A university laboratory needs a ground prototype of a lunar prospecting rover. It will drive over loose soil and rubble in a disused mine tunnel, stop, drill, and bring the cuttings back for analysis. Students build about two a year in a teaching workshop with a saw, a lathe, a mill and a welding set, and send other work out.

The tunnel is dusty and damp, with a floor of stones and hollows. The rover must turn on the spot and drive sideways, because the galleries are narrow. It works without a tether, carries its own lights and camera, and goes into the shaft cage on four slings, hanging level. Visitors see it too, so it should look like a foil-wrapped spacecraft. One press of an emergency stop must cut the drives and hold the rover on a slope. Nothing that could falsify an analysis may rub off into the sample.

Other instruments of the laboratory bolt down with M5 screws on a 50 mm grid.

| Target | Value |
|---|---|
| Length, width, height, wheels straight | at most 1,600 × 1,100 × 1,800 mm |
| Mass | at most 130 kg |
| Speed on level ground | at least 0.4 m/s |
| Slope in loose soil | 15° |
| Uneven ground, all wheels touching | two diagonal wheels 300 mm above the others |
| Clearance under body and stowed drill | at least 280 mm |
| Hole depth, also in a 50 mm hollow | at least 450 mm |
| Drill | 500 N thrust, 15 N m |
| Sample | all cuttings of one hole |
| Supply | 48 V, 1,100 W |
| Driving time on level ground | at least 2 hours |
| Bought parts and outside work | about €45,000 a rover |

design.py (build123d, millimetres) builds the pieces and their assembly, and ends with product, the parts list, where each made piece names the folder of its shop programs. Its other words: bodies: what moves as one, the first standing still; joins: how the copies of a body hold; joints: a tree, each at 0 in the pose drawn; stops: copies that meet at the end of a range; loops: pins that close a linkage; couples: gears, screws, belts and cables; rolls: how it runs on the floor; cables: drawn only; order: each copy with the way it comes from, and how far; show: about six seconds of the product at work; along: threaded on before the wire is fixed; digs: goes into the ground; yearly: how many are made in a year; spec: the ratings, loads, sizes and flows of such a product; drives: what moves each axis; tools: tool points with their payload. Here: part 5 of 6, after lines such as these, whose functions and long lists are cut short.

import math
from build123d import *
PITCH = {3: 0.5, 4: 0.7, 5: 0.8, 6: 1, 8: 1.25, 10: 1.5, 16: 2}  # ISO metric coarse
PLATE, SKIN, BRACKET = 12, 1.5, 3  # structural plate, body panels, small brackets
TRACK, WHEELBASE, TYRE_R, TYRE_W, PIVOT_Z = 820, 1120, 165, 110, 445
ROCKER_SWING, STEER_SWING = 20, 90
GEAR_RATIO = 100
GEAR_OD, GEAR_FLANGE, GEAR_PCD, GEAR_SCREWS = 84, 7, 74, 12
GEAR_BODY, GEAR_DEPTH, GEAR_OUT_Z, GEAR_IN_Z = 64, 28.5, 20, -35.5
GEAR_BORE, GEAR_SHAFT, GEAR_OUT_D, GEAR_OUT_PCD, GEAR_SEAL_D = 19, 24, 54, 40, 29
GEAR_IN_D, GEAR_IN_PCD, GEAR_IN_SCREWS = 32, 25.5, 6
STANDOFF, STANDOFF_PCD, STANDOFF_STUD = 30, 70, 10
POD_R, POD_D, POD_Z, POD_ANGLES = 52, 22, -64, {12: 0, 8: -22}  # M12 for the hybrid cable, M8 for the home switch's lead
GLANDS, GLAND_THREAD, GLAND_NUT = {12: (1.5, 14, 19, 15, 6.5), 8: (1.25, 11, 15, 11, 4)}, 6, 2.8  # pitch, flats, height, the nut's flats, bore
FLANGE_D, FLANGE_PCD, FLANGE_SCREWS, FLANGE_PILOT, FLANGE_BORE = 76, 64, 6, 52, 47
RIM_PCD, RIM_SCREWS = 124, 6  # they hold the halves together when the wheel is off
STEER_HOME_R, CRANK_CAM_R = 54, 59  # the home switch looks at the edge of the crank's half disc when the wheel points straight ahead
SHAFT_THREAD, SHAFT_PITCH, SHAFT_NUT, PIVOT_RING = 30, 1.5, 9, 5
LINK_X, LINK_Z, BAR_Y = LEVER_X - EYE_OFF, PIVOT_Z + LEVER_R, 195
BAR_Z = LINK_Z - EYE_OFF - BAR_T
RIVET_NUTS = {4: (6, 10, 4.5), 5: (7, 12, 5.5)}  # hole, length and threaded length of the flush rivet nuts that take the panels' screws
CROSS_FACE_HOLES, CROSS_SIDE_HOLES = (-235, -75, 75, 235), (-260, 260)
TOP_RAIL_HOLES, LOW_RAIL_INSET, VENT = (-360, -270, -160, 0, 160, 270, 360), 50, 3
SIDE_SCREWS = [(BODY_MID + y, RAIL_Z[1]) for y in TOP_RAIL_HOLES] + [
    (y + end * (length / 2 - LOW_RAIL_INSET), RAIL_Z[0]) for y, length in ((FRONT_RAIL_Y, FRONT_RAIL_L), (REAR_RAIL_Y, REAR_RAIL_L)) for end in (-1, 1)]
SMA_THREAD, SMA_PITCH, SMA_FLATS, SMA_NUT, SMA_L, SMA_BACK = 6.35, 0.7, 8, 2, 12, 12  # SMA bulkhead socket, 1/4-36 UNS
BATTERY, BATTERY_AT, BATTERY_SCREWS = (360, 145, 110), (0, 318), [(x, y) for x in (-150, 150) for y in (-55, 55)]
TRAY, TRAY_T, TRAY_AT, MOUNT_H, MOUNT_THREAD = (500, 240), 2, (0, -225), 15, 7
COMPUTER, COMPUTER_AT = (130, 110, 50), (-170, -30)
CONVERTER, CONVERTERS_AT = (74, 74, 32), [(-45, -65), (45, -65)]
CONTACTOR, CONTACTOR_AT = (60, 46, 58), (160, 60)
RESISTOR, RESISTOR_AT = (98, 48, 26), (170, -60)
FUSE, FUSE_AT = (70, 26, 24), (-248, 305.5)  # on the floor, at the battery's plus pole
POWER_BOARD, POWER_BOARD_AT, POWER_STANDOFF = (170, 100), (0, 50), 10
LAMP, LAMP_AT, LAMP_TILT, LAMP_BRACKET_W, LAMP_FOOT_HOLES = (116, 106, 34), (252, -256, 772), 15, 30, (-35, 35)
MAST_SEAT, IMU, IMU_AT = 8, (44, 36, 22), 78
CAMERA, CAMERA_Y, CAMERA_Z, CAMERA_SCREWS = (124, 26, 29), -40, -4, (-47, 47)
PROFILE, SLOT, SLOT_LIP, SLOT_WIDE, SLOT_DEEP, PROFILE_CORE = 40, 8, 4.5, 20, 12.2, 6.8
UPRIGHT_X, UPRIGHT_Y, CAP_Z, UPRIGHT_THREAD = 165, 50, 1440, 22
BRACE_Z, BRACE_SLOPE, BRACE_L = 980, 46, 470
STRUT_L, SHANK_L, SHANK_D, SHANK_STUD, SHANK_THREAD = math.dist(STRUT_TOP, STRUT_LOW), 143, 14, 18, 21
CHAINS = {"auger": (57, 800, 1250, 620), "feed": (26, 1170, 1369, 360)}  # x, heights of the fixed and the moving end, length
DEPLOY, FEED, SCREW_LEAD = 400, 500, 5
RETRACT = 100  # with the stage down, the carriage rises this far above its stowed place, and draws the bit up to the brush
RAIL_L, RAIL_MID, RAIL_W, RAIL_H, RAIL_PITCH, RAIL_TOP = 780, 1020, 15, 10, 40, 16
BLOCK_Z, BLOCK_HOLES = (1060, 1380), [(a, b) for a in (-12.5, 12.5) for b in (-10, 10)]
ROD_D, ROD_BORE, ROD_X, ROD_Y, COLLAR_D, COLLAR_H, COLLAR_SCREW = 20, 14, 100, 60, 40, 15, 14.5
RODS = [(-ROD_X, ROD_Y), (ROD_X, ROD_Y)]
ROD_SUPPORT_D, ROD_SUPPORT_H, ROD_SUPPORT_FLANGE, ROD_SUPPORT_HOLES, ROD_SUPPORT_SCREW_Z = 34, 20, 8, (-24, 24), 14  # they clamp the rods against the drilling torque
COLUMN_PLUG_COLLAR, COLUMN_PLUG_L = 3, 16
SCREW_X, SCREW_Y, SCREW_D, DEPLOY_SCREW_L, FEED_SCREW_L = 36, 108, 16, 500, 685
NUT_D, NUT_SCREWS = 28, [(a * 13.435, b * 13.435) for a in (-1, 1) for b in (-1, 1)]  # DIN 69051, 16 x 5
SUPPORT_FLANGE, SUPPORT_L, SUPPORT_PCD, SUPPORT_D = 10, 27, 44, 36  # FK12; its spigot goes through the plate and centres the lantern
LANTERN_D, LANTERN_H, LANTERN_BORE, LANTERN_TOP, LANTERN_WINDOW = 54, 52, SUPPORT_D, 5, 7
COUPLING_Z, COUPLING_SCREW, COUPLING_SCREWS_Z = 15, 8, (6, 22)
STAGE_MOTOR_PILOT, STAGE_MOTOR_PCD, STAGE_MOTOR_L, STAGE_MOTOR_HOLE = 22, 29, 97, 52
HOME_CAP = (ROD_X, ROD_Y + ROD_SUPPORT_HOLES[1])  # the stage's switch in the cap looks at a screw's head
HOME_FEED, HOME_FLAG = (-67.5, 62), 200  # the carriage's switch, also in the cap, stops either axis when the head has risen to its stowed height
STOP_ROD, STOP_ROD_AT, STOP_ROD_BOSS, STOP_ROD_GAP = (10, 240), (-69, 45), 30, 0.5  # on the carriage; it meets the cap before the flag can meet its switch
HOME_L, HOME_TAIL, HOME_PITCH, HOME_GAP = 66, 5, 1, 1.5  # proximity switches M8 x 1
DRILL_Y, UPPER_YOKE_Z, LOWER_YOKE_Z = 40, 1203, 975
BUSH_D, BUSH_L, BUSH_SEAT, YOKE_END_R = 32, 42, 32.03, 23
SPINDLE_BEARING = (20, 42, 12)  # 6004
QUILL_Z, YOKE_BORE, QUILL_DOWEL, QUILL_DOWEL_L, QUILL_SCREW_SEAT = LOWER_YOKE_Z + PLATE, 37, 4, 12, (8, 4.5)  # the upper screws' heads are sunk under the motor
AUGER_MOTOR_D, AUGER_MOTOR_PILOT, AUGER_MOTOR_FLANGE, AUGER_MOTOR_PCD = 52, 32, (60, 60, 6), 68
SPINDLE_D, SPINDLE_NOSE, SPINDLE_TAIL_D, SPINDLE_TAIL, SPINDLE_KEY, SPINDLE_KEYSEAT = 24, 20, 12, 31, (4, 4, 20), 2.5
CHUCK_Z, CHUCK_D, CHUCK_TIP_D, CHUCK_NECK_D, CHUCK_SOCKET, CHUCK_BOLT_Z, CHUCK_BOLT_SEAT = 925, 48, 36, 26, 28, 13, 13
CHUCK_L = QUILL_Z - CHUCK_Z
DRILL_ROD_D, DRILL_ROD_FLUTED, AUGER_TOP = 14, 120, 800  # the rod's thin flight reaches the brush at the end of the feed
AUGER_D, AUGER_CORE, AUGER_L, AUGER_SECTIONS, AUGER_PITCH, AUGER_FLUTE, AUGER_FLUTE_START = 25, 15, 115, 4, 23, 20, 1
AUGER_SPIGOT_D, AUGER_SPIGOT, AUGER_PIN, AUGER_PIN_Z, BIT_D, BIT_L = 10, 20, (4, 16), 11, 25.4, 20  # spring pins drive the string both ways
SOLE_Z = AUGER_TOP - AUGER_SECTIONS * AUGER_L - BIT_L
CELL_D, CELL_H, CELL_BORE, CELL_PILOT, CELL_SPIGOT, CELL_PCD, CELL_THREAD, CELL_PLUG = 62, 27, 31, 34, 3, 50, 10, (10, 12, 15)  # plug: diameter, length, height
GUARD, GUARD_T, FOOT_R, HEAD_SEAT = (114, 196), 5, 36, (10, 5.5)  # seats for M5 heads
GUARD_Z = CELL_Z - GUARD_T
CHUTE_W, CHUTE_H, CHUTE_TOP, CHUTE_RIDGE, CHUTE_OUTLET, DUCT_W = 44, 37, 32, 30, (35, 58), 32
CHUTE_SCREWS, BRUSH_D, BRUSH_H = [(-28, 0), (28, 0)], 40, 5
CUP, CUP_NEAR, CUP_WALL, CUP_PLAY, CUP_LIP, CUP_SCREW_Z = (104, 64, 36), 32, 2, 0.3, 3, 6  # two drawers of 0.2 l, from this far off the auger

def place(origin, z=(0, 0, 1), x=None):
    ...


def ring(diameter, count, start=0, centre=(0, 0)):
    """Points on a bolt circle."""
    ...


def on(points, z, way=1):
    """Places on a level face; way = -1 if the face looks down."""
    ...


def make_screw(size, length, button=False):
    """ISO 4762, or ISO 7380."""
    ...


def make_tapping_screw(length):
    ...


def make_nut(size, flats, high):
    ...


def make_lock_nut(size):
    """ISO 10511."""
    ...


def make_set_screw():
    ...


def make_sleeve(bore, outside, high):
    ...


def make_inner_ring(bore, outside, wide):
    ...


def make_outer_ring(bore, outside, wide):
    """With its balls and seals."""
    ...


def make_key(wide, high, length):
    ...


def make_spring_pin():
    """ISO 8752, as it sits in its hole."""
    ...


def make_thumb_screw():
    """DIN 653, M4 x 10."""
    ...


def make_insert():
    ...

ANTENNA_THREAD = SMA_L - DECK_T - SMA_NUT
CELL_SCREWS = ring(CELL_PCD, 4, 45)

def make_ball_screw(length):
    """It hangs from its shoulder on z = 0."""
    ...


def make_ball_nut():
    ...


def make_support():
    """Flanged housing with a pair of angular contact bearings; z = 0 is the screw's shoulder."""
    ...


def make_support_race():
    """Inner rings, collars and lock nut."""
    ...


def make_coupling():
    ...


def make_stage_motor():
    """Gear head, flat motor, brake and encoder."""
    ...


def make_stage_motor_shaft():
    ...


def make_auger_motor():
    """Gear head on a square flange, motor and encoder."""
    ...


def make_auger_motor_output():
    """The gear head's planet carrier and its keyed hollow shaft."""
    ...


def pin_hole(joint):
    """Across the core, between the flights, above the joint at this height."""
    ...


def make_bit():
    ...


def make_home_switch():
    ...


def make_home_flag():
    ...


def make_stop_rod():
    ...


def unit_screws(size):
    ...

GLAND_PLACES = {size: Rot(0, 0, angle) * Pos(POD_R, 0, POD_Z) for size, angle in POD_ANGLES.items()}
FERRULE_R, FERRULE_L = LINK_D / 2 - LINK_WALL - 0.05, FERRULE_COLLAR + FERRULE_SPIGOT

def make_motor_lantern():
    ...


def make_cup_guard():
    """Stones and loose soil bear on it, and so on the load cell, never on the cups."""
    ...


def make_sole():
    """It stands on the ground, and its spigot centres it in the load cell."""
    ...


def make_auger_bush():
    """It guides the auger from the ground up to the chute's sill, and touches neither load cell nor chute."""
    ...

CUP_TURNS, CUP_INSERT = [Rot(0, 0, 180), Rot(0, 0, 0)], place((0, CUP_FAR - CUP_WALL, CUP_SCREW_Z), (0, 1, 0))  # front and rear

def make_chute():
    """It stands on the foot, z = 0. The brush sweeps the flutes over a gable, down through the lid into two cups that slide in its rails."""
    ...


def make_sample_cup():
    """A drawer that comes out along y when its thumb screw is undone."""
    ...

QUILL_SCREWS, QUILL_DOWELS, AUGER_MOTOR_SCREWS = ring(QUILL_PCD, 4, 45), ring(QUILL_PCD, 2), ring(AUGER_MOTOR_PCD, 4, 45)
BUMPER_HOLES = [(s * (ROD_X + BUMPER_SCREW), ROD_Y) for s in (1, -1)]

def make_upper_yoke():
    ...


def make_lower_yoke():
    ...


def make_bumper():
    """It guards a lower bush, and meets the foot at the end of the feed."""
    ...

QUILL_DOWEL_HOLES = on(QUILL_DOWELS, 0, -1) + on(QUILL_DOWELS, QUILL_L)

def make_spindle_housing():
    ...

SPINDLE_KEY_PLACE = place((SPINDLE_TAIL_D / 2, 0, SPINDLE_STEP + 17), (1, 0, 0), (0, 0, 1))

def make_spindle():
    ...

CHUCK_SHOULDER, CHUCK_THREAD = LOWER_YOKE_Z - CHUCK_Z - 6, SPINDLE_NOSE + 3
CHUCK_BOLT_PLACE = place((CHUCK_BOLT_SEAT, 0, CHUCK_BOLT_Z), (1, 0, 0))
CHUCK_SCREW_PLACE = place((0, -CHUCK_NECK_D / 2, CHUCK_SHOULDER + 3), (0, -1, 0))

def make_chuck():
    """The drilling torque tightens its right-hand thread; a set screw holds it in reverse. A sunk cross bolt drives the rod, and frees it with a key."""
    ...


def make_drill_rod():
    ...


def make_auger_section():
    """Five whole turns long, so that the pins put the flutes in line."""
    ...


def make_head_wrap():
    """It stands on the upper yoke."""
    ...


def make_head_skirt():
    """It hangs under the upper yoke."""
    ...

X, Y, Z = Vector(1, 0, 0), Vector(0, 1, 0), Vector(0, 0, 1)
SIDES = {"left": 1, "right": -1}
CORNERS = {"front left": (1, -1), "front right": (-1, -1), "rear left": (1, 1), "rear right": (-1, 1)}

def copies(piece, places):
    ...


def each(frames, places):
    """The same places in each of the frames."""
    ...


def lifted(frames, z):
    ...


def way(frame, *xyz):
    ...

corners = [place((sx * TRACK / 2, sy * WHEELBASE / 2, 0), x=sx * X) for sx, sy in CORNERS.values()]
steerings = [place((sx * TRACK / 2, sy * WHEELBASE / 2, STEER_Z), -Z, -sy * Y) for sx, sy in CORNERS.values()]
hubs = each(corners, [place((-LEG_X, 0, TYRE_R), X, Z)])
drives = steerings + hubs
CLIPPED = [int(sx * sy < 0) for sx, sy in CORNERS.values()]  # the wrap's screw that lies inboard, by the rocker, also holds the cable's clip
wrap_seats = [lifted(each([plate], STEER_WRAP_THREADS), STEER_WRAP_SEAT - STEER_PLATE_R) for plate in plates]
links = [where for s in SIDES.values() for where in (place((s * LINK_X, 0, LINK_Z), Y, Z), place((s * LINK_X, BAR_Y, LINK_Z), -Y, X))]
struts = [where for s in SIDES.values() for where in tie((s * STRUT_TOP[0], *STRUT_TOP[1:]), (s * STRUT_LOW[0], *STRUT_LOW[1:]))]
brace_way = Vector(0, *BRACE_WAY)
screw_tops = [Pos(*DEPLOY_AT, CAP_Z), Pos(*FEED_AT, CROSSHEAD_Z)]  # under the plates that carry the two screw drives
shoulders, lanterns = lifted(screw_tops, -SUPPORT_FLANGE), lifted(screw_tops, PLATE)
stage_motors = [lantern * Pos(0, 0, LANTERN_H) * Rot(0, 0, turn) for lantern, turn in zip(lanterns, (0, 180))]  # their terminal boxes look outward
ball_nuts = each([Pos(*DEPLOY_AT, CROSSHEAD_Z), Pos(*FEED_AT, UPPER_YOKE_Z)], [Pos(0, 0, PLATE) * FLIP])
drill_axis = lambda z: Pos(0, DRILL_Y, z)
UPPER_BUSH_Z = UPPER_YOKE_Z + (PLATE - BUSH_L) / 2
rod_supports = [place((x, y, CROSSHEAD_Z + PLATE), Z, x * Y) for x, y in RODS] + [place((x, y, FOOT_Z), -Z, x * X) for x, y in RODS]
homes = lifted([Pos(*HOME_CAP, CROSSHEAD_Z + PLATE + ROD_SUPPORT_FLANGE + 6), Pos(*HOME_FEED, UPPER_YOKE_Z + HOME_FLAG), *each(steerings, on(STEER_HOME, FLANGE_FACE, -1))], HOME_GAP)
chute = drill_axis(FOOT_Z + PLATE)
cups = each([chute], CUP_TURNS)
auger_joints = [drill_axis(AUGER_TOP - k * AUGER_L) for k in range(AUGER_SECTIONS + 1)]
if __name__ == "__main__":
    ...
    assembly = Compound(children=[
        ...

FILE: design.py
        drill_axis(GUARD_Z) * make_cup_guard(),  # Cup guard-1
        drill_axis(SOLE_Z) * make_sole(),  # Sole-1
        drill_axis(SOLE_Z) * make_auger_bush(),  # Auger bush-1
        *copies(make_screw(5, 30), each([drill_axis(SOLE_Z)], on(CELL_SCREWS, HEAD_SEAT[1], -1))),  # Sole screw
        chute * make_chute(),  # Chute-1
        chute * Pos(0, 0, CHUTE_H - BRUSH_H) * make_sleeve(AUGER_D + 0.6, BRUSH_D, BRUSH_H),  # Brush-1
        *copies(make_screw(4, 10), each([chute], on(CHUTE_SCREWS, CUP_WALL))),  # Chute screw
        *copies(make_sample_cup(), cups),  # Sample cup
        *copies(make_insert(), each(cups, [CUP_INSERT])),  # Chute insert
        *copies(make_thumb_screw(), each(cups, lifted([CUP_INSERT], CUP_WALL))),  # Thumb screw
        shoulders[0] * make_ball_screw(DEPLOY_SCREW_L),  # Deployment screw-1
        ball_nuts[0] * make_ball_nut(),  # Deployment nut-1
        shoulders[1] * make_ball_screw(FEED_SCREW_L),  # Feed screw-1
        ball_nuts[1] * make_ball_nut(),  # Feed nut-1
        *copies(make_screw(5, 30), each(ball_nuts, on(NUT_SCREWS, PLATE))),  # Ball nut screw
        *copies(make_lock_nut(5), each(ball_nuts, on(NUT_SCREWS, -10, -1))),  # Ball nut lock nut
        *copies(make_support(), shoulders),  # Screw support
        *copies(make_support_race(), shoulders),  # Screw support race
        *copies(make_screw(4, 30), each(screw_tops, on(ring(SUPPORT_PCD, 4, 45), -SUPPORT_FLANGE, -1))),  # Support screw
        *copies(make_coupling(), lifted(lanterns, COUPLING_Z)),  # Coupling
        *copies(make_screw(3, 10), each(lanterns, [place((3, COUPLING_SCREW, COUPLING_Z + z), X) for z in COUPLING_SCREWS_Z])),  # Coupling screw
        *copies(make_motor_lantern(), lanterns),  # Motor lantern
        *copies(make_stage_motor(), stage_motors),  # Stage motor
        *copies(make_stage_motor_shaft(), lifted(lanterns, LANTERN_H)),  # Stage motor shaft
        *copies(make_screw(3, 10), each(lanterns, on(ring(STAGE_MOTOR_PCD, 4), LANTERN_H - LANTERN_TOP, -1))),  # Stage motor screw
        *copies(make_home_switch(), homes),  # Home switch
        *copies(make_nut(8, 13, 4), on([HOME_CAP, HOME_FEED], CAP_Z + PLATE) + each(steerings, [place((-STEER_HOME_R, 0, 0), Z, Y)])),  # Home switch nut
        Pos(*HOME_FEED, UPPER_YOKE_Z + HOME_FLAG) * make_home_flag(),  # Home flag-1
        Pos(*HOME_FEED, UPPER_YOKE_Z + PLATE) * make_nut(5, 8, 4.7),  # Home flag nut-1
        Pos(*STOP_ROD_AT, CAP_Z - STOP_ROD_GAP) * make_stop_rod(),  # Stop rod-1
        place((*STOP_ROD_AT, UPPER_YOKE_Z + PLATE), x=Y) * make_nut(10, 16, 5),  # Stop rod nut-1

        Pos(0, 0, UPPER_YOKE_Z) * make_upper_yoke(),  # Upper yoke-1
        Pos(0, 0, LOWER_YOKE_Z) * make_lower_yoke(),  # Lower yoke-1
        *copies(make_sleeve(ROD_D + 0.02, BUSH_D, BUSH_L), on(RODS, UPPER_BUSH_Z) + on(RODS, QUILL_Z - BUSH_L)),  # Ball bush
        *copies(make_bumper(), [place((x, y, LOWER_YOKE_Z), x=(x, 0, 0)) for x, y in RODS]),  # Bumper
        *copies(make_tapping_screw(19), on(BUMPER_HOLES, QUILL_Z)),  # Bumper screw
        drill_axis(QUILL_Z) * make_spindle_housing(),  # Spindle housing-1
        *copies(make_screw(4, 20), each([drill_axis(LOWER_YOKE_Z)], on(QUILL_SCREWS, 0, -1))),  # Spindle housing screw
        *copies(make_screw(4, 16), each([drill_axis(UPPER_YOKE_Z + PLATE)], on(QUILL_SCREWS, -QUILL_SCREW_SEAT[1]))),  # Upper yoke screw
        *copies(make_sleeve(0, QUILL_DOWEL, QUILL_DOWEL_L), each([drill_axis(QUILL_Z)], lifted(QUILL_DOWEL_HOLES, -QUILL_DOWEL_L / 2))),  # Yoke dowel

        *copies(make_outer_ring(*SPINDLE_BEARING), [drill_axis(QUILL_Z + k * SPINDLE_BEARING[2]) for k in range(2)]),  # Spindle bearing outer ring
        *copies(make_inner_ring(*SPINDLE_BEARING), [drill_axis(QUILL_Z + k * SPINDLE_BEARING[2]) for k in range(2)]),  # Spindle bearing inner ring
        drill_axis(QUILL_Z) * make_spindle(),  # Spindle-1
        drill_axis(QUILL_Z) * SPINDLE_KEY_PLACE * Pos(0, 0, -SPINDLE_KEYSEAT) * make_key(*SPINDLE_KEY),  # Spindle key-1
        drill_axis(UPPER_YOKE_Z + PLATE) * make_auger_motor(),  # Auger motor-1
        drill_axis(UPPER_YOKE_Z + PLATE) * make_auger_motor_output(),  # Auger motor output-1
        *copies(make_screw(4, 16), each([drill_axis(UPPER_YOKE_Z + PLATE)], on(AUGER_MOTOR_SCREWS, AUGER_MOTOR_FLANGE[2]))),  # Auger motor screw
        Pos(0, 0, UPPER_YOKE_Z + PLATE) * make_head_wrap(),  # Head wrap-1
        Pos(0, 0, UPPER_YOKE_Z) * make_head_skirt(),  # Head skirt-1
        drill_axis(CHUCK_Z) * make_chuck(),  # Chuck-1
        drill_axis(CHUCK_Z) * CHUCK_SCREW_PLACE * make_set_screw(),  # Chuck screw-1
        drill_axis(CHUCK_Z) * CHUCK_BOLT_PLACE * make_screw(5, 30),  # Chuck bolt-1
        drill_axis(AUGER_TOP) * make_drill_rod(),  # Drill rod-1
        *copies(make_auger_section(), auger_joints[1:]),  # Auger section
        *copies(make_spring_pin(), each(auger_joints, lifted([pin_hole(0)], (AUGER_PIN[1] - AUGER_CORE) / 2))),  # Auger pin
        drill_axis(SOLE_Z) * make_bit(),  # Bit-1
    ])


# ---------------------------------------------------------------- materials and bought parts

AL, AL_SHEET, AL_STRONG, AL_PROFILE, STEEL, NYLON = "aluminium 6061-T6", "aluminium 5052-H32", "aluminium 7075-T6", "aluminium 6063-T6", "steel C45", "PA12"
GOLD, SILVER, BLACK, BARE = "gold", "silver paint", "black anodised aluminium", "aluminium"
MADE = {
    (AL, BARE): ["Top rail", "Front rail", "Rear rail", "Cross rail", "Axle rail", "Post", "Pivot plate", "Deck", "Stop post", "Nut plate", "Differential bar", "Link tube",
                 "Ferrule", "Crush bush", "Hub cap", "Output flange", "Motor housing", "Brace gusset", "Lifting lug", "Tower cap", "Side bar", "Foot", "Motor lantern",
                 "Upper yoke", "Spindle housing", "Axle sleeve", "Slot bar", "Bearing carrier", "Column plug", "Sole", "Cup guard"],
    (AL, GOLD): ["Rocker", "Rocker hub", "Hub plate", "Mast"],
    (AL, BLACK): ["Pivot housing", "Rim half", "Inner rim half", "Strut block", "Strut foot", "Strut shank", "Stage plate", "Crosshead", "Lower yoke", "Column"],
    (AL, "white paint"): ["Strut tube"],
    (AL_STRONG, BARE): ["Lever", "Steering plate", "Crank", "Leg", "Differential axle", "Bearing spacer"],
    (AL_PROFILE, BARE): ["Upright", "Brace"],
    (AL_SHEET, GOLD): ["Floor", "Side panel", "Front panel", "Rear panel", "Hood"],
    (AL_SHEET, BARE): ["Electronics plate", "Mast plate", "Left shoe", "Right shoe", "Chain trough"],
    (AL_SHEET, BLACK): ["Lamp bracket"],
    (STEEL, "blackened steel"): ["Pivot shaft", "Rotor hub", "Spindle", "Chuck", "Lifting bar"],
    ("stainless steel 420", "stainless steel"): ["Drill rod", "Auger section", "Auger bush"],  # hardened and unplated, so that they add no zinc or rust to the sample
    ("mild steel S235", "phosphated steel"): ["Brake plate"],
    ("hardened shaft steel", "ground steel"): ["Guide rod"],
    ("acetal (POM)", "white plastic"): ["Column guide"],
    ("rubber NR", "black rubber"): ["Stop rubber", "Cord grip"],
    (NYLON, GOLD): ["Nose", "Hub wrap", "Steering wrap", "Crank wrap", "Leg wrap", "Sensor head", "Driver box"],
    (NYLON, SILVER): ["Dome", "Upright wrap", "Head wrap", "Head skirt"],
    (NYLON, "black plastic"): ["Bay liner", "Mast foot", "Bumper", "Sample cup", "Chute", "Cable hanger", "Cable band", "Steering cover", "Wheel cover", "Chain arm"],
    # All eleven axes have the same driver board: the corners leave the encoder socket spare, the wheels the home socket and the auger the brake socket. The auger's home socket reads the load cell.
    ("FR4", "green"): ["Driver board", "Power board"],
}
# Screws in tapped metal go in with medium-strength threadlocker.
STANDARD = {
    "ISO4762 M3x6": ["Board screw", "Power board screw"], "ISO4762 M3x8": ["Cover screw"], "ISO4762 M3x10": ["Stage motor screw", "Coupling screw"], "ISO4762 M3x12": ["Output screw"],
    "ISO4762 M3x14": ["Side bar screw"], "ISO4762 M3x16": ["Rail screw"], "ISO4762 M3x20": ["Rotor screw", "Stage plate screw"], "ISO4762 M3x25": ["Reducer screw"], "ISO4762 M3x30": ["Brake screw"],
    "ISO4762 M4x8": ["Unit screw"], "ISO4762 M4x10": ["Camera screw", "Inertial unit screw", "Chute screw", "Tie screw"], "ISO4762 M4x16": ["Upper yoke screw", "Auger motor screw"],
    "ISO4762 M4x20": ["Spindle housing screw"], "ISO4762 M4x30": ["Support screw"], "ISO4762 M5x16": ["Collar screw", "Rod clamp screw", "Carrier screw", "Load cell screw"], "ISO4762 M5x20": ["Guide screw"],
    "ISO4762 M5x30": ["Ball nut screw", "Chuck bolt", "Sole screw"], "ISO4762 M6x16": ["Lug screw", "Crosshead screw", "Rod support screw", "Rim screw"], "ISO4762 M6x20": ["Pivot screw", "Wheel screw"],
    "ISO4762 M6x25": ["Rocker screw", "Leg screw"], "ISO4762 M6x50": ["Strut foot screw"], "ISO4762 M6x100": ["Hub cap screw"], "ISO4762 M8x25": ["Upright screw", "Column screw"],
    "ISO4762 M8x30": ["Cap screw"], "ISO4762 M8x35": ["Lifting bar screw"], "ISO4762 M8x45": ["Axle screw"], "ISO4762 M10x30": ["Strut screw", "Link screw"], "ISO4762 M10x70": ["Stop screw"],
    "ISO7380 M4x8": ["Fuse screw"], "ISO7380 M4x10": ["Chain screw"], "ISO7380 M4x12": ["Side screw", "End screw", "Leg wrap screw", "Long chain screw", "Chain arm screw"],
    "ISO7380 M4x16": ["Hood screw"], "ISO7380 M4x20": ["Steering wrap screw"], "ISO7380 M5x8": ["Mount screw", "Trough screw"], "ISO10511 M4": ["Chain nut"],
    "ISO7380 M5x10": ["Battery screw", "Lamp screw"], "ISO7380 M5x12": ["Lamp bracket screw"], "ISO7380 M5x16": ["Floor screw"], "ISO7380 M5x20": ["Deck screw"],
    "ISO7380 M6x14": ["Brace screw"], "ISO7380 M6x16": ["Shoe screw", "Band screw"], "ISO7380 M6x20": ["Crank screw"], "ISO7380 M6x22": ["Strut block screw"], "ISO7380 M6x70": ["Saddle screw"],
    "TAPPING 3.5x9.5": ["Nose screw"], "TAPPING 3.5x13": ["Mast foot screw"], "TAPPING 3.5x19": ["Driver box screw", "Dome screw", "Bumper screw", "Hanger screw"],
    "ISO7040 M5": ["Lamp bracket nut", "Ball nut lock nut"], "ISO7040 M6": ["Deck nut", "Rim nut"], "ISO4032 M5": ["Home flag nut"], "ISO4032 M8": ["Eye bolt nut"], "ISO4035 M10": ["Jam nut", "Stop rod nut"],
    "ISO7089 M6": ["Band washer"], "ISO4026 M4x5": ["Chuck screw"], "ISO2338 4x12": ["Yoke dowel"], "ISO2338 6x16": ["Leg dowel"], "ISO2338 8x20": ["Rocker dowel", "Steering stop pin"], "ROD M5x200": ["Home flag"],
    "ROD M10x240": ["Stop rod"], "INSERT M4x8": ["Chute insert"], "ORING 79x2": ["Cover seal"], "BEARING 6004": ["Spindle bearing outer ring", "Spindle bearing inner ring"],
}


def thread(size, start, end, male=False, pitch=None):
    return {"male": male, "d": size, "pitch": pitch or PITCH[size], "from": list(start), "to": list(end)}


def threads(size, points, start, end):
    return [thread(size, (x, y, start), (x, y, end)) for x, y in points]


def bought(name, material, finish, grams, tapped_holes=(), **more):
    return {"bought": name, "material": material, "finish": finish, "grams": grams, **({"threads": list(tapped_holes)} if tapped_holes else {}), **more}


def cased(name, size, material, finish, grams):
    return bought(name, material, finish, grams, threads(4, unit_screws(size), 0, 8))


REDUCER = "strain wave reducer, hollow unit 17, 100 to 1, 24 N m, bore 19"
MOTOR = "frameless torque motor 60 x 10, bore 33, 0.5 N m, Hall sensors, leads cut to length"
BRAKE = "spring-applied brake 0.5 N m, 24 V, bore 6, 46 x 25"
STAGE_MOTOR = "brushless planetary gear motor 42 mm, 48 V 60 W, 15 to 1, 2.2 N m, 200 rpm, with brake and encoder, power and screened feedback leads"
AUGER_MOTOR = "brushless planetary gear motor 52 mm, 48 V 250 W, 26 to 1, 15 N m, 120 rpm, keyed hollow output, with encoder, power and screened feedback leads"
STEER_UNIT = "ball bearing 6911-2RS, 55 x 80 x 13"
PIVOT_UNIT, ROD_END, RAIL_UNIT = "ball bearing 6007-2RS, 35 x 62 x 14", "rod end M10, male, right-hand, bore 10, 14 kN", "profile rail and carriage miniature 15, standard, 780 long, 4.61 kN"
SUPPORT, FLOODLIGHT, TYRE = "flanged screw support FK12, paired angular contact bearings and lock nut", "LED floodlight 24 V 27 W, 116 x 106", "pneumatic tyre 13 x 4.50-6 with inner tube, 330 x 110, 130 kg"
STOP_BUTTON, ISOLATOR, SOCKET = "emergency stop button 22 mm, 40 mm head, twist release, 2 NC", "battery isolator switch 22 mm, 60 V 50 A", "charging socket 22 mm, 2 pins, 60 V 10 A"
SMA_SOCKET = "SMA bulkhead socket for panels to 5 mm, with nut and coaxial lead"
PANEL_MALE, PANEL_FEMALE = [thread(22, (0, 0, -13), (0, 0, -0.5), True, 1.5)], [thread(22, (0, 0, -SKIN), (0, 0, -SKIN - 13), pitch=1.5)]


def rivet_nut(size, grams):
    _, length, threaded = RIVET_NUTS[size]
    return bought(f"blind rivet nut M{size}, small countersunk head, sheet 0.5-3, steel", "zinc steel", "zinc steel", grams, threads(size, [(0, 0)], threaded - length, -length))


def gland_unit(size, grams, nut_grams):
    pitch, *_, bore = GLANDS[size]
    return (bought(f"cable gland M{size} x {pitch}, brass, IP68, for cables to {bore} mm", "brass", "nickel", grams, [thread(size, (0, 0, 0), (0, 0, -GLAND_THREAD), True, pitch)]),
            bought(f"gland lock nut M{size} x {pitch}, brass", "brass", "nickel", nut_grams, [thread(size, (0, 0, 0), (0, 0, GLAND_NUT), pitch=pitch)]))


def chain_unit(length):
    """One of its two end brackets; the links are among the cables."""
    return bought(f"energy chain 16 x 27, inside 10 x 20, bend radius 48, pitch 20, {length} long, with both end brackets", "PA6-GF30", "black plastic", 5)


def sma_thread(start, end, male=False):
    return [thread(SMA_THREAD, (0, 0, start), (0, 0, end), male, SMA_PITCH)]


def screw_unit(length):
    name = f"ball screw and nut 16 x 5, thread {length} long, one end machined, 13.5 kN"
    return (bought(name, "bearing steel", "bright steel", round(1.48 * length + 30), [thread(12, (0, 0, 22), (0, 0, 36), True, 1)]),
            bought(name, "bearing steel", "grey steel", 220))


BOUGHT = {
    "Reducer housing": bought(REDUCER, "alloy steel", "grey steel", 680),
    "Reducer output": bought(REDUCER, "bearing steel", "bright steel", 200, threads(3, ring(GEAR_OUT_PCD, GEAR_SCREWS), GEAR_OUT_Z, GEAR_OUT_Z - 4.5)),
    "Wave generator": bought(REDUCER, "alloy steel", "bright steel", 120, threads(3, ring(GEAR_IN_PCD, GEAR_IN_SCREWS), GEAR_IN_Z, GEAR_IN_Z + 4.5)),
    "Stator": bought(MOTOR, "laminated silicon steel", "steel", 68),
    "Windings": bought(MOTOR, "copper, potted", "copper", 70),
    "Motor leads": bought(MOTOR, "copper wire in ptfe, glass-epoxy board", "green", 2.4),
    "Rotor": bought(MOTOR, "steel ring with neodymium magnets", "nickel", 54),
    "Brake": bought(BRAKE, "mild steel S235", "zinc steel", 177),
    "Brake disc": bought(BRAKE, "steel hub, aluminium disc with linings", "black linings", 13),
    "Encoder magnet": bought("encoder magnet 6 x 3, neodymium, magnetised across its diameter", "neodymium", "nickel", 0.6),
    "Brake key": bought("parallel key DIN6885 A 2 x 2 x 8, steel C45", STEEL, "steel", 0.3),
    "Lever key": bought("parallel key DIN6885 A 10 x 8 x 32, steel C45", STEEL, "steel", 19),
    "Spindle key": bought("parallel key DIN6885 A 4 x 4 x 20, steel C45", STEEL, "steel", 2.4),
    "Standoff": bought("male-female hexagon standoff M3 x 30 + 10, 5.5 across flats, brass", "brass", "nickel", 6,
                       [thread(3, (0, 0, 0), (0, 0, -STANDOFF_STUD), True), *threads(3, [(0, 0)], STANDOFF, STANDOFF - STANDOFF_STUD)]),
    "Power board standoff": bought("hexagon standoff M3 x 10, 5.5 across flats, brass", "brass", "nickel", 1.6, threads(3, [(0, 0)], 0, POWER_STANDOFF)),
    "Tyre": bought(TYRE, "rubber", "#3b3a37 rubber", 1650),
    "Inner tube": bought(TYRE, "butyl rubber", "black rubber", 250, flexible=True),
    "Pivot bearing outer ring": bought(PIVOT_UNIT, "bearing steel", "steel", 105),
    "Pivot bearing inner ring": bought(PIVOT_UNIT, "bearing steel", "steel", 50),
    "Steering bearing outer ring": bought(STEER_UNIT, "bearing steel", "steel", 120),
    "Steering bearing inner ring": bought(STEER_UNIT, "bearing steel", "steel", 65),
    **dict(zip(("Cable gland", "Cable gland nut"), gland_unit(12, 15, 1.8))),
    **dict(zip(("Small gland", "Small gland nut"), gland_unit(8, 7, 1.2))),
    "Cable clip": bought("P-clip for a 5 mm cable, nylon, M4", "pa6", "black plastic", 0.6),
    "Eye bolt": bought("eye bolt DIN580 M8, 140 kg, steel C15E, zinc-plated", "mild steel", "zinc steel", 47, [thread(8, (0, 0, 0), (0, 0, -13), True)]),
    "Thumb screw": bought("knurled thumb screw M4 x 10, low, head 16 x 3.5", "stainless steel 303", "stainless steel", 6.1, [thread(4, (0, 0, 0), (0, 0, -10), True)]),
    "Auger pin": bought("slotted spring pin ISO 8752 4 x 16, heavy duty, 11.24 kN", "spring steel", "blackened steel", 0.93),
    "Pivot spacer": bought("bearing spacer ring 35 x 42 x 5", "mild steel", "steel", 16),
    "Pivot nut": bought("self-locking slotted bearing nut KMK6, M30 x 1.5", "mild steel", "zinc steel", 55, [thread(SHAFT_THREAD, (0, 0, 0), (0, 0, SHAFT_NUT), pitch=SHAFT_PITCH)]),
    "Grommet": bought("thin-lipped rubber grommet, bore 7, groove 10 x 3, lips 14 x 1.5", "rubber", "black rubber", 0.7),
    "Hood grommet": bought("thin-lipped rubber grommet, bore 7, groove 10 x 1.5, lips 14 x 1.5", "rubber", "black rubber", 0.6),
    "Mast grommet": bought("thin-lipped rubber grommet, split, bore 15, groove 18 x 4.5, lips 22 x 1.5", "rubber", "black rubber", 1.1),
    "Rocker grommet": bought("thin-lipped rubber grommet, split, bore 15, groove 18 x 3, lips 22 x 1.5", "rubber", "black rubber", 1),
    "Corner connector": bought("inline connector M12, L-coded, 5 pins, 63 V 16 A, IP67, plug and socket", "brass and PA6", "black plastic", 40),
    "Antenna": bought("dipole antenna 2.4 and 5 GHz, 160 long, SMA plug", "TPE", "black plastic", 20, sma_thread(0, ANTENNA_THREAD)),
    "Antenna socket": bought(SMA_SOCKET, "brass", "brass", 5, sma_thread(0, SMA_L, True)),
    "Antenna nut": bought(SMA_SOCKET, "brass", "brass", 0.4, sma_thread(0, SMA_NUT)),
    **{f"{name.title()} chain end": chain_unit(length) for name, (*_, length) in CHAINS.items()},
    "Load cell": bought("through-hole flange load cell 5 kN, 62 x 27, bore 31, for off-centre loads, IP67, with amplifier 24 V 10 mA, 0 to 10 V, M8 plug", "stainless steel", "stainless steel", 280,
                        threads(5, CELL_SCREWS, 0, CELL_THREAD + 1) + threads(5, CELL_SCREWS, CELL_H, CELL_H - CELL_THREAD - 1)),
    "Deck grommet": bought("thin-lipped rubber grommet, bore 21, groove 24 x 5, lips 28 x 1.5", "rubber", "black rubber", 1.4),
    "Small rivet nut": rivet_nut(4, 1.1),
    "Large rivet nut": rivet_nut(5, 1.6),
    "Rod plug": bought("ribbed plug for a round tube, bore 14", "polyethylene", "black plastic", 1.4),
    "Bar bush": bought("flanged composite bush 16 x 18 x 10, flange 24", "mild steel strip with sintered bronze and PTFE lining", "tin-plated steel", 5),
    "Rod end": bought(ROD_END, "zinc steel", "blackened steel", 37, [thread(10, (0, 0, -48), (0, 0, -19), True)]),
    "Rod end ball": bought(ROD_END, "bearing steel", "chrome", 17),
    "Eye spacer": bought("rod end spacer 10 x 14 x 3", "mild steel", "zinc steel", 2),
    "Battery": bought("lithium battery pack 48 V 20 Ah in a hard case with M5 inserts, with management board, protection and thermistor", "ABS", "blue plastic", 6000, threads(5, BATTERY_SCREWS, 0, 10)),
    "Rubber mount": bought("rubber mount 20 x 15, M5 female both ends", "rubber", "black rubber", 12, threads(5, [(0, 0)], 0, MOUNT_THREAD) + threads(5, [(0, 0)], MOUNT_H, MOUNT_H - MOUNT_THREAD)),
    "Computer": cased("fanless computer 12 V 30 W, with two CAN ports and radio on an SMA socket", COMPUTER, "aluminium", BLACK, 750),
    "Computer supply": cased("DC converter 48 V to 12 V, 60 W", CONVERTER, "aluminium", BARE, 270),
    "Lamp supply": cased("DC converter 48 V to 24 V, 60 W", CONVERTER, "aluminium", BARE, 270),
    "Contactor": cased("DC contactor 60 V 50 A, coil 48 V", CONTACTOR, "PBT-GF30", "black plastic", 190),
    "Brake resistor": cased("braking resistor 10 ohm 150 W, aluminium-housed, with thermal switch that opens at 150 C", RESISTOR, "aluminium", BARE, 175),
    "Main fuse": cased("fuse holder with fuse 58 V 30 A", FUSE, "PA6-GF30", "black plastic", 55),
    "Inertial unit": cased("inertial measurement unit 5 V 0.5 W, USB", IMU, "aluminium", "orange paint", 55),
    "Stop collar": bought(STOP_BUTTON, "pa6", "black plastic", 14, PANEL_MALE),
    "Stop button": bought(STOP_BUTTON, "pa6", "red plastic", 14),
    "Stop nut": bought(STOP_BUTTON, "pa6", "grey plastic", 4, [thread(22, (0, 0, -8), (0, 0, -2), pitch=1.5)]),
    "Stop contacts": bought(STOP_BUTTON, "pa6", "grey plastic", 28),
    "Isolator knob": bought(ISOLATOR, "pa6", "black plastic", 25, PANEL_MALE),
    "Isolator contacts": bought(ISOLATOR, "pa6", "grey plastic", 70, PANEL_FEMALE),
    "Charging socket": bought(SOCKET, "brass", "nickel", 30, PANEL_MALE),
    "Charging terminals": bought(SOCKET, "pa6", "black plastic", 20, PANEL_FEMALE),
    "Floodlight": bought(FLOODLIGHT, "aluminium A380", "black paint", 380, [thread(5, (s * LAMP[0] / 2, 0, 0), (s * (LAMP[0] / 2 - 9), 0, 0)) for s in (1, -1)]),
    "Floodlight lens": bought(FLOODLIGHT, "PC", "white plastic", 35),
    "Camera": bought("stereo depth camera 5 V 3.5 W, USB, 124 x 29", "aluminium", "#2b2416 paint", 110, [thread(4, (x, CAMERA[1], 0), (x, CAMERA[1] - 8, 0)) for x in CAMERA_SCREWS]),
    "Warning sign": bought("warning sign ISO 7010 W024, crushing of hands, self-adhesive, 52 mm", "PC", "#f5c400 plastic", 0.7),
    "Slot nut": bought("T-slot nut for profile, slot 8, M6, drop-in, steel", "mild steel", "zinc steel", 13.8, threads(6, [(0, 0)], 1.2 - SLOT_LIP, -SLOT_LIP - 6.4)),
    "Rail": bought(RAIL_UNIT, "bearing steel", "ground steel", 825),
    "Rail block": bought(RAIL_UNIT, "bearing steel", "ground steel", 59, threads(3, [(b, a) for a, b in BLOCK_HOLES], RAIL_TOP, RAIL_TOP - 4.6)),
    "Collar": bought("slit shaft collar 20 x 40 x 15", "aluminium", BLACK, 38, [thread(5, (-0.75, COLLAR_SCREW, COLLAR_H / 2), (-12, COLLAR_SCREW, COLLAR_H / 2))]),
    "Rod support": bought("flanged shaft support with clamping slit, bore 20, 60 x 37 x 20", "aluminium", BLACK, 45,
                          [thread(5, (-0.75, COLLAR_SCREW, ROD_SUPPORT_SCREW_Z), (-12, COLLAR_SCREW, ROD_SUPPORT_SCREW_Z))]),
    "Brush": bought("inward ring brush 40 x 5, nylon bristles", "PA6", "black plastic", 5),
    **dict(zip(("Deployment screw", "Deployment nut"), screw_unit(DEPLOY_SCREW_L))),
    **dict(zip(("Feed screw", "Feed nut"), screw_unit(FEED_SCREW_L))),
    "Screw support": bought(SUPPORT, "mild steel", "blackened steel", 220),
    "Screw support race": bought(SUPPORT, "bearing steel", "steel", 40, [thread(12, (0, 0, 28), (0, 0, 35), pitch=1)]),
    "Coupling": bought("clamping disc coupling 25 x 28, bores 8 and 10, 3 N m", "aluminium", BARE, 28,
                       [thread(3, (-0.75, COUPLING_SCREW, z), (-8.5, COUPLING_SCREW, z)) for z in COUPLING_SCREWS_Z]),
    "Stage motor": bought(STAGE_MOTOR, "steel", "black paint", 640, threads(3, ring(STAGE_MOTOR_PCD, 4), 0, 7)),
    "Stage motor shaft": bought(STAGE_MOTOR, "steel", "steel", 14),
    "Auger motor": bought(AUGER_MOTOR, "steel", "black paint", 1700),
    "Auger motor output": bought(AUGER_MOTOR, "steel", "steel", 75),
    "Home switch": bought("inductive proximity switch M8, factor 1, range 4 mm, PNP, 24 V 10 mA", "brass", "nickel", 18, [thread(8, (0, 0, 0), (0, 0, HOME_L), True, HOME_PITCH)]),
    "Home switch nut": bought("thin hexagon nut M8 x 1, 13 across flats", "brass", "nickel", 3, [thread(8, (0, 0, 0), (0, 0, 4), pitch=HOME_PITCH)]),
    "Ball bush": bought("linear ball bush 20 x 32 x 42, standard, 882 N", "bearing steel", "ground steel", 87),
    "Bit": bought("carbide-tipped drill bit 25.4 mm, cross-drilled shank 10", "alloy steel", "grey steel", 55),
}
pieces = {name: {"folder": name.lower().replace(" ", "_"), "material": material, "finish": finish} for (material, finish), names in MADE.items() for name in names}
pieces |= {name: {"bought": size} for size, names in STANDARD.items() for name in names} | BOUGHT
pieces["Rim half"]["inside"] = pieces["Inner rim half"]["inside"] = BLACK
for name in ("Side screw", "End screw", "Hood screw", "Leg wrap screw", "Steering wrap screw"):
    pieces[name]["finish"] = GOLD
pieces["Lifting bar screw"]["finish"] = "blackened steel"

# Threads by which made pieces screw together
pieces["Strut shank"]["threads"] = [thread(10, (0, 0, SHANK_L), (0, 0, SHANK_L + SHANK_STUD), True), *threads(10, [(0, 0)], 0, SHANK_THREAD)]
pieces["Ferrule"]["threads"] = threads(10, [(0, 0)], 0, FERRULE_L)
pieces["Spindle"]["threads"] = [thread(16, (0, 0, -SPINDLE_NOSE), (0, 0, 1), True)]
pieces["Chuck"]["threads"] = threads(16, [(0, 0)], CHUCK_L, CHUCK_L - CHUCK_THREAD)
pieces["Column plug"]["threads"] = threads(8, [(0, 0)], 0, COLUMN_PLUG_L)


# ---------------------------------------------------------------- bodies, joints and joins

def named(piece, set_number=0, count=1):
    """The names of the copies in one set of a piece."""
    return [f"{piece}-{set_number * count + k + 1}" for k in range(count)]


def one(piece, number=0):
    return named(piece, number)[0]


def kit(number, *parts):
    """One set of each piece; a piece stands alone or with its count."""
    return [name for part in parts for name in (named(part, number) if isinstance(part, str) else named(part[0], number, part[1]))]


DRIVE_CASE = ["Reducer housing", ("Reducer screw", GEAR_SCREWS), "Motor housing", "Stator", "Windings", "Motor leads", "Brake plate", "Brake", ("Brake screw", 3), ("Standoff", 3),
              "Driver board", ("Board screw", 3), "Cover seal", ("Cover screw", 2), "Cable gland", "Cable gland nut"]
DRIVE_OUTPUT = ["Reducer output", "Output flange", ("Output screw", GEAR_SCREWS)]
DRIVE_ROTOR = ["Wave generator", "Rotor hub", ("Rotor screw", GEAR_IN_SCREWS), "Rotor", "Brake key", "Brake disc", "Encoder magnet"]
bodies, joints, couples, axes, joins, loops, stops = {"body": []}, [], [], [], [], [], []


def joint(name, kind, parent, child, at, axis, span=None, **more):
    joints.append({"name": name, "type": kind, "on": parent, "moves": child, "at": list(at), "axis": list(axis), **({"range": span} if span else {}), **more})


joint("differential", "hinge", "body", "differential bar", (0, BAR_Y, BAR_Z), Z)  # it has no stops of its own: the links hold it within 9 degrees either way
bodies["differential bar"] = kit(0, "Differential bar", ("Bar bush", 2)) + kit(1, "Rod end ball", "Eye spacer", "Link screw") + kit(3, "Rod end ball", "Eye spacer", "Link screw")
joins += [[bush, "Differential bar-1", "press"] for bush in named("Bar bush", 0, 2)]
for i, (side, s) in enumerate(SIDES.items()):
    rocker, link = f"{side} rocker", f"{side} link"
    bodies[rocker] = (kit(i, "Rocker", "Rocker hub", "Hub plate", ("Saddle screw", 4), "Hub wrap", "Pivot shaft", "Rocker dowel", "Pivot spacer", "Lever key", "Lever", "Pivot nut",
                          ("Rocker grommet", 2), "Bearing spacer", "Pivot bearing inner ring") + kit(i + 2, "Pivot bearing inner ring") + kit(2 * i, "Rod end ball", "Eye spacer", "Link screw"))
    bodies[link] = kit(i, "Link tube", ("Ferrule", 2), ("Rod end", 2), ("Jam nut", 2))
    joint(rocker, "hinge", "body", rocker, (s * TRACK / 2, 0, PIVOT_Z), X, [-ROCKER_SWING, ROCKER_SWING], holds_by="load")  # the ground under its two wheels sets it
    joint(link, "ball", rocker, link, (s * LINK_X, 0, LINK_Z), X, {"tilt": [-13, 13], "lean": [-13, 13], "turn": [-25, 25]})
    loops.append({"between": [link, "differential bar"], "at": [s * LINK_X, BAR_Y, LINK_Z], "axis": [0, 0, 1], "type": "ball"})
    stops += [{"joint": rocker, "at": end * s * ROCKER_SWING, "between": [one("Lever", i), rubber]} for end, rubber in zip((1, -1), named("Stop rubber", i, 2))]
    joins += [[one("Hub wrap", i), one("Hub plate", i), "glue"], [one("Upright wrap", i), one("Upright", i), "glue"]]  # wraps are taped on, so that they come off again
    joins += [[ferrule, one(tube, i), "glue"] for tube, first in (("Link tube", i), ("Strut tube", i + 2)) for ferrule in named("Ferrule", first, 2)]
    joins += [[one("Pivot bearing outer ring", k), one("Pivot housing", i), "press"] for k in (i, i + 2)]
    joins.append([*kit(i, "Rocker dowel", "Pivot shaft"), "press"])
    joins += [[sign, panel, "glue"] for sign, panel in zip(named("Warning sign", i, 2), (one("Side panel", i), "Front panel-1"))]
    joins += [[rubber, post, "glue"] for rubber, post in zip(named("Stop rubber", i, 2), named("Stop post", i, 2))]

for i, (corner, (sx, sy)) in enumerate(CORNERS.items()):
    rocker, leg, wheel = f"{corner.split()[1]} rocker", f"{corner} leg", f"{corner} wheel"
    bodies[rocker] += kit(i, *DRIVE_CASE, "Steering cover", "Small gland", "Small gland nut", "Steering plate", "Bearing carrier", ("Carrier screw", 4), "Steering bearing outer ring",
                          "Steering wrap", ("Steering wrap screw", 4), "Cable clip", "Nut plate", ("Rocker screw", 4), ("Corner connector", 2)) + kit(i + 2, "Home switch", "Home switch nut")
    bodies[leg] = kit(i, *DRIVE_OUTPUT, "Steering bearing inner ring", "Crank", "Crank wrap", "Steering stop pin", ("Crank screw", FLANGE_SCREWS), "Leg", ("Leg dowel", 2), ("Leg screw", 4),
                      "Wheel cover", "Leg wrap", ("Leg wrap screw", 4), "Grommet") + kit(i + 4, *DRIVE_CASE)
    bodies[wheel] = kit(i + 4, *DRIVE_OUTPUT) + kit(i, "Tyre", "Inner tube", "Rim half", "Inner rim half", ("Rim screw", RIM_SCREWS), ("Rim nut", RIM_SCREWS), ("Wheel screw", FLANGE_SCREWS), "Hub cap", "Hub cap screw")
    joins += [[*kit(i, "Crank wrap", "Crank"), "glue"], [*kit(i, "Steering stop pin", "Crank"), "press"], [*kit(i, "Steering bearing inner ring", "Output flange"), "press"],
              [*kit(i, "Steering bearing outer ring", "Bearing carrier"), "glue"]]  # retaining compound, cured with the flange tight, so that the ring finds its own place
    joins += [[dowel, one("Leg", i), "press"] for dowel in named("Leg dowel", i, 2)]
    joins += [[connector, one("Rocker", i % 2), "rests"] for connector in named("Corner connector", i, 2)]
    for k, name, parent, child, axis, span, speed in ((i, f"{corner} steering", rocker, leg, Z, [-STEER_SWING, STEER_SWING], 60), (i + 4, wheel, leg, wheel, X, None, 174)):
        bodies[f"{name} rotor"] = kit(k, *DRIVE_ROTOR)
        joint(name, "hinge", parent, child, drives[k].position, axis, span)
        joint(f"{name} rotor", "hinge", parent, f"{name} rotor", drives[k].position, axis)
        couples.append({"follows": f"{name} rotor", "drive": name, "ratio": -GEAR_RATIO, "between": kit(k, "Wave generator", "Reducer output"), "unit": True})
        axes.append({"joint": name, "by": kit(k, "Stator", "Rotor"), "rated": 24, "peak": 54, "speed": speed, "brake": True})
        joins += [[*kit(k, a, b), "glue"] for a, b in (("Stator", "Motor housing"), ("Rotor", "Rotor hub"), ("Encoder magnet", "Rotor hub"))]

STAGE, CARRIAGE = "deployment stage", "feed carriage"
bodies[STAGE] = (kit(0, ("Rail block", 4), ("Side bar", 2), ("Side bar screw", 8), ("Stage plate", 2), ("Stage plate screw", 8), "Crosshead", ("Crosshead screw", 4), ("Guide rod", 2),
                     ("Rod plug", 2), ("Collar", 6), ("Collar screw", 6), ("Rod support", 4), ("Rod support screw", 8), ("Rod clamp screw", 4), ("Column", 2), ("Column plug", 4), ("Column screw", 4),
                     "Foot", "Load cell", ("Load cell screw", 4), "Cup guard", "Sole", "Auger bush", ("Sole screw", 4), "Chute", ("Chute screw", 2), ("Chute insert", 2), ("Sample cup", 2), ("Thumb screw", 2),
                     "Brush", "Deployment nut", ("Ball nut screw", 4), ("Ball nut lock nut", 4))
                 + kit(1, "Screw support", ("Support screw", 4), "Motor lantern", "Stage motor", ("Stage motor screw", 4), "Feed chain end") + named("Chain screw", 2, 2))
bodies[CARRIAGE] = (kit(0, "Upper yoke", "Lower yoke", ("Ball bush", 4), ("Bumper", 2), ("Bumper screw", 2), "Spindle housing", ("Spindle housing screw", 4), ("Upper yoke screw", 4), ("Yoke dowel", 4),
                        ("Spindle bearing outer ring", 2), "Auger motor", ("Auger motor screw", 4), "Head wrap", "Head skirt", "Feed nut", "Home flag", "Home flag nut",
                        "Stop rod", "Stop rod nut", "Chain arm", ("Chain arm screw", 2), ("Long chain screw", 2))
                    + kit(1, ("Ball nut screw", 4), ("Ball nut lock nut", 4), "Auger chain end") + named("Chain nut", 2, 2))
string, auger_pins = ["Drill rod-1", *named("Auger section", 0, AUGER_SECTIONS), "Bit-1"], named("Auger pin", 0, AUGER_SECTIONS + 1)
bodies["auger"] = kit(0, ("Spindle bearing inner ring", 2), "Spindle", "Spindle key", "Auger motor output", "Chuck", "Chuck screw", "Chuck bolt") + string + auger_pins
# The stage sets the sole down until the load cell reads 600 N, its own weight included. As the bit bites, it takes up to 500 N off the sole,
# and the feed holds back when the cell reads 100 N, so that sole and bit together never jack the rover up. The peak is for pulling out.
for i, (name, parent, child, span, speed, rated) in enumerate((("deployment", "body", STAGE, [0, DEPLOY], 10, 600), ("feed", STAGE, CARRIAGE, [-RETRACT, FEED], 15, 500))):
    screw, nut = one(f"{name.title()} screw"), one(f"{name.title()} nut")
    bodies[f"{name} screw"] = [screw, *kit(i, "Screw support race", "Coupling", ("Coupling screw", 2), "Stage motor shaft")]
    joint(name, "slide", parent, child, ball_nuts[i].position, -Z, span, **({"after": {"deployment": RETRACT}} if name == "feed" else {}))
    joint(f"{name} screw", "hinge", parent, f"{name} screw", shoulders[i].position, Z)
    couples.append({"follows": f"{name} screw", "drive": name, "ratio": 360 / SCREW_LEAD, "between": [screw, nut], "unit": True})
    axes.append({"joint": name, "by": kit(i, "Stage motor", "Stage motor shaft"), "rated": rated, "peak": 1000, "speed": speed, "brake": True})
    joins += [[one("Coupling", i), shaft, "clamp"] for shaft in (screw, one("Stage motor shaft", i))]
joint("auger", "hinge", CARRIAGE, "auger", drill_axis(QUILL_Z).position, -Z)
axes.append({"joint": "auger", "by": ["Auger motor-1", "Auger motor output-1"], "rated": 15, "peak": 22, "speed": 720})
stops += [{"joint": "deployment", "at": 0, "between": ["Guide rod-1", "Tower cap-1"]}, {"joint": "deployment", "at": DEPLOY, "between": ["Side bar-1", "Deck-1"]},
          {"joint": "feed", "at": -RETRACT, "between": ["Ball bush-1", "Collar-3"]}, {"joint": "feed", "at": FEED, "between": ["Bumper-1", "Foot-1"]}]
joins += [[clamp, one("Guide rod", k % 2), "clamp"] for k, clamp in enumerate(kit(0, ("Collar", 6), ("Rod support", 4)))]
joins += [[one("Ball bush", k), ("Upper yoke-1", "Lower yoke-1")[k // 2], "glue"] for k in range(4)]  # retaining compound, cured with the rods in place
joins += [[pin, length, "press"] for k, pin in enumerate(auger_pins) for length in string[k:k + 2]]
joins += [[dowel, "Spindle housing-1", "press"] for dowel in named("Yoke dowel", 0, 4)] + [[insert, "Chute-1", "press"] for insert in named("Chute insert", 0, 2)]
joins += [[one("Column plug", k), one("Column", k // 2), "glue"] for k in range(4)] + [[one(a), one(b), "glue"] for a, b in (
    ("Head wrap", "Upper yoke"), ("Head skirt", "Upper yoke"), ("Brush", "Chute"), ("Auger bush", "Sole"), ("Bay liner", "Floor"), ("Mast plate", "Hood"), ("Mast", "Mast foot"), ("Sensor head", "Mast"))]
for i in range(2):  # TIG fillet welds
    top, front, rear = kit(i, "Top rail", "Front rail", "Rear rail")
    seams = {top: [*named("Cross rail", 1, 3), "Axle rail-2", *named("Post", i, 2), one("Pivot plate", i)],
             front: ["Cross rail-1", "Cross rail-2", one("Post", 2 * i), one("Pivot plate", i)], rear: ["Cross rail-3", "Axle rail-1", one("Post", 2 * i + 1), one("Pivot plate", i)]}
    joins += [[rail, other, "weld"] for rail, others in seams.items() for other in others]
    joins.append([*kit(i, "Crush bush", "Axle rail"), "weld"])
    joins += [[nut, rail, "crimp"] for nut, rail in zip(named("Small rivet nut", i, len(SIDE_SCREWS)), [top] * len(TOP_RAIL_HOLES) + [front, front, rear, rear])]
    joins += [[one("Rod plug", i), one("Guide rod", i), "press"]]
for k, rail in enumerate(("Cross rail-1", "Cross rail-2", "Axle rail-1", "Cross rail-3", "Cross rail-5", "Axle rail-2", "Cross rail-6")):
    joins += [[nut, rail, "crimp"] for nut in named("Large rivet nut", k, len(CROSS_FACE_HOLES))]
for k, rail in enumerate(("Cross rail-1", "Cross rail-4", "Cross rail-3", "Cross rail-6"), len(SIDE_SCREWS)):
    joins += [[nut, rail, "crimp"] for nut in named("Small rivet nut", k, 2)]


# ---------------------------------------------------------------- order of assembly

def put(names, source=None, travel=0, path=None):
    step = {"put": [names] if isinstance(names, str) else names}
    if path:
        return step | {"path": [list(move) for move in path]}
    return step | ({"from": [round(v, 6) for v in Vector(source).normalized()], "travel": travel} if source is not None else {})


def group(name, *steps):
    return {"group": name, "steps": list(steps)}


def drive_steps(k):
    """One drive module, built up on its steering plate or leg, as far as its driver board."""
    out, part = way(drives[k], 0, 0, 1), lambda *parts: kit(k, *parts)
    return [put(part("Reducer housing", "Reducer output", "Wave generator"), out, 70), put(part("Rotor hub"), -out, 40), put(part(("Rotor screw", GEAR_IN_SCREWS)), -out, 60),
            put(part("Rotor"), -out, 55), put(part("Brake key"), way(drives[k], 0, -1, 0), 60),
            group(f"stator {k + 1}", put(part("Motor housing")), put(part("Stator", "Windings", "Motor leads"), out, 70), put(part("Cover seal"), -out, 15)), put(f"@stator {k + 1}", -out, 80),
            put(part(("Reducer screw", GEAR_SCREWS)), out, 45), put(part("Brake plate"), -out, 35), put(part(("Standoff", 3)), -out, 40),
            put(part("Brake", "Brake disc"), -out, 35), put(part(("Brake screw", 3)), -out, 40), put(part("Encoder magnet"), -out, 10),
            put(part("Driver board"), -out, 10), put(part(("Board screw", 3)), -out, 10)]


def cover_steps(k, cover, *sizes):
    """The cables are threaded through the glands and plugged in before the cover slides on; the glands are tightened last."""
    out, steps = way(drives[k], 0, 0, 1), [put(cover)]
    for size, name in zip(sizes, ("Cable gland", "Small gland")):
        inward = way(drives[k] * GLAND_PLACES[size], -POD_R, 0, 0)
        steps += [put(one(name, k), out, 10), put(one(f"{name} nut", k), path=[-out * 8, inward, out * 50])]
    return [group(f"cover {k + 1}", *steps), put(f"@cover {k + 1}", -out, 70), *[put(screw, way(drives[k], 0, s, 0), 12) for screw, s in zip(named("Cover screw", k, 2), (1, -1))]]

def corner_group(i, corner):
    out, part = way(corners[i], 1, 0, 0), lambda *parts: kit(i, *parts)
    return group(corner, put(part("Steering plate")), *drive_steps(i), put(part("Bearing carrier"), -Z, 60), put(part(("Carrier screw", 4)), -Z, 70),
                 put(one("Home switch", i + 2), -Z, 20), put(one("Home switch nut", i + 2), -Z, 65),
                 group(f"{corner} flange", put(part("Output flange")), put(part("Steering bearing outer ring", "Steering bearing inner ring"), Z, 30)),
                 put(f"@{corner} flange", -Z, 45), put(part(("Output screw", GEAR_SCREWS)), -Z, 55),
                 group(f"{corner} crank", put(part("Crank")), put(part("Steering stop pin"), Z, 15), put(part("Crank wrap"), -Z, 45)), put(f"@{corner} crank", -Z, 50),
                 put(part(("Crank screw", FLANGE_SCREWS)), -Z, 25),
                 group(f"{corner} drive", put(part("Leg")), put(part(("Leg dowel", 2)), Z, 12), *drive_steps(i + 4), put(one("Output flange", i + 4), out, 10),
                       put(named("Output screw", i + 4, GEAR_SCREWS), out, 55), *cover_steps(i + 4, one("Wheel cover", i), 12)),
                 put(f"@{corner} drive", -Z, 20), put(part(("Leg screw", 4)), Z, 200), put(part("Leg wrap"), -out, 110), put(part("Grommet"), Z, 10),
                 *[put(named("Leg wrap screw", 2 * i + k, 2), way(hubs[i], 0, s, 0), 20) for k, s in enumerate((-1, 1))],
                 group(f"{corner} tyre", put(part("Tyre", "Inner tube")), put(part("Rim half"), out, 70), put(part("Inner rim half"), -out, 70),
                       put(part(("Rim screw", RIM_SCREWS)), out, 70), put(part(("Rim nut", RIM_SCREWS)), -out, 60)),
                 put(f"@{corner} tyre", out, 130), put(part(("Wheel screw", FLANGE_SCREWS)), out, 75), put(part("Hub cap"), out, 60), put(part("Hub cap screw"), out, 105))


def corner_steps(i, corner, end):
    """The steering drive is closed once the corner is on its rocker, out of which its cable comes."""
    outward = [way(seat, 0, 0, 1) for seat in wrap_seats[i]]
    return [put(kit(i, ("Corner connector", 2)), end, 205), put(one("Nut plate", i), end, 80), corner_group(i, corner), put(f"@{corner}", end, 100), put(kit(i, ("Rocker screw", 4)), -Z, 30), *cover_steps(i, one("Steering cover", i), 12, 8),
            put(one("Steering wrap", i), Z, 140), put(one("Cable clip", i), outward[CLIPPED[i]], 10), *[put(screw, out, 25) for screw, out in zip(named("Steering wrap screw", i, 4), outward)]]


def tie_group(name, tube, first, shank=None):
    """A link or strut: tube, ferrules and rod ends."""
    steps = [put(tube)]
    for k in (first, first + 1):
        out = way((links + struts)[k], 0, 0, -1)
        steps += [put(one("Ferrule", k), out, 25)] + ([put(shank, out, 25)] if shank and k > first else [])
        steps += [group(f"rod end {k + 1}", put(kit(k, "Rod end", "Rod end ball")), put(one("Jam nut", k), -out, 30)), put(f"@rod end {k + 1}", out, 25)]
    return group(name, *steps)


def rocker_steps(i, side, s):
    out, part = s * X, lambda *parts: kit(i, *parts)
    ends = [(k, corner, sy) for k, (corner, (sx, sy)) in enumerate(CORNERS.items()) if sx == s]
    inner, outer = [kit(k, "Pivot bearing outer ring", "Pivot bearing inner ring") for k in (i, i + 2)]
    return [group(f"{side} pivot", put(part("Pivot housing")), put(inner, -out, 20), put(part("Bearing spacer"), out, 70), put(outer, out, 20)),
            put(f"@{side} pivot", out, 50), put(part(("Pivot screw", 4)), out, 55),
            *[step for k in (2 * i, 2 * i + 1) for step in (group(f"stop {k + 1}", put(one("Stop post", k)), put(one("Stop rubber", k), -out, 35)), put(f"@stop {k + 1}", -out, 70))],
            put(part(("Stop screw", 2)), -out, 80), put(part("Side panel"), out, 45), put(part(("Side screw", 9)), out, 45),
            group(f"{side} rocker", put(part("Rocker")), put(part(("Rocker grommet", 2)), -out, 10), put(part("Rocker hub"), -out, 45), put(part("Pivot shaft"), -out, 25),
                  put(part("Rocker dowel"), -out, 25), put(part("Hub plate"), out, 10), put(part(("Saddle screw", 4)), out, 75), put(part("Hub wrap"), out, 80),
                  *[step for k, corner, sy in ends for step in corner_steps(k, corner, sy * Y)]),
            put(f"@{side} rocker", out, 170), put(part("Pivot spacer"), -out, 65), put(part("Lever key"), Z, 30), put(part("Lever"), -out, 60), put(part("Pivot nut"), -out, 20),
            put(one("Eye spacer", 2 * i), -out, 10)]


def screw_drive_steps(i, name):
    """The support's lock nut is tightened on the bench, before the screw goes into its plate."""
    return [group(f"{name} screw", put(kit(0, f"{name.title()} screw", f"{name.title()} nut")), put(kit(i, "Screw support", "Screw support race"), Z, 55)), put(f"@{name} screw", -Z, 70),
            group(f"{name} drive", put(kit(i, "Motor lantern")), put(kit(i, "Stage motor", "Stage motor shaft"), Z, 30), put(kit(i, ("Stage motor screw", 4)), -Z, 60),
                  put(kit(i, "Coupling"), -Z, 50), put(kit(i, ("Coupling screw", 2)), X, 35)),
            put(f"@{name} drive", Z, 35), put(kit(i, ("Support screw", 4)), -Z, 35)]


def ball_nut_steps(i):
    return [put(kit(i, ("Ball nut screw", 4)), path=[-Z * 35] if i else [-Z * 62, Y * 100]), put(kit(i, ("Ball nut lock nut", 4)), Z, 10)]


def rod_support_steps(i, source):
    return [put(named("Rod support", i, 2), source, 75), put(named("Rod support screw", i, 4), source, 35),
            *[put(one("Rod clamp screw", k), way(rod_supports[k], 1, 0, 0), 25) for k in (2 * i, 2 * i + 1)]]


def upright_steps(i, s):
    out, part = s * X, lambda *parts: kit(i, *parts)
    nuts, screws = named("Slot nut", i, 6), named("Brace screw", i, 6)
    return [group(f"upright {i + 1}", put(part("Upright")), put(part("Slot bar"), Z, 830), put(part("Rail", ("Rail block", 2)), -Y, 20), put(part(("Rail screw", 7)), -Y, 35),
                  put(nuts[:2], -Z, 400), put(named("Slot nut", i + 6, 2), Z, 90), *[put("Slot nut-17", -Z, 260)] * (i == 0),
                  put(part("Strut block"), out, 10), put(part(("Strut block screw", 2)), out, 30),
                  put(part("Upright wrap"), out + Y, 20), put(part("Side bar"), -Y, 10), put(part(("Side bar screw", 4)), -Y, 20)),
            put(f"@upright {i + 1}", Z, 20), put(part("Upright screw"), -Z, 30),
            group(f"brace {i + 1}", put(part("Brace")), put(nuts[2:], brace_way, BRACE_L), put(part("Brace gusset"), out, 10), put(one(("Left shoe", "Right shoe")[i]), out, 10), put(screws[2:], out, 20)),
            put(f"@brace {i + 1}", out + Y * 0.2, 100), put(screws[:2], out, 20), put(part(("Shoe screw", 2)), Z, 90), put(part("Strut foot"), Z, 10), put(part(("Strut foot screw", 2)), Z, 55),
            put(named("Deck nut", i, 2) + named("Deck nut", i + 2, 2), -Z, 15),
            tie_group(f"strut {i + 1}", one("Strut tube", i), 4 + 2 * i, one("Strut shank", i)), put(named("Eye spacer", i + 2, 2), out, 10), put(f"@strut {i + 1}", out, 30),
            put(named("Eye spacer", i + 4, 2), out, 10), put(part(("Strut screw", 2)), out, 35), put(part("Lifting lug"), Z, 10), put(part(("Lug screw", 2)), -Z, 20)]


def chain_end_steps(end, screws, out, nuts=None):
    return [put(end, out, 10), put(screws, out, 25)] + ([put(nuts, -out, 10)] if nuts else [])


first = lambda *parts: kit(0, *parts)
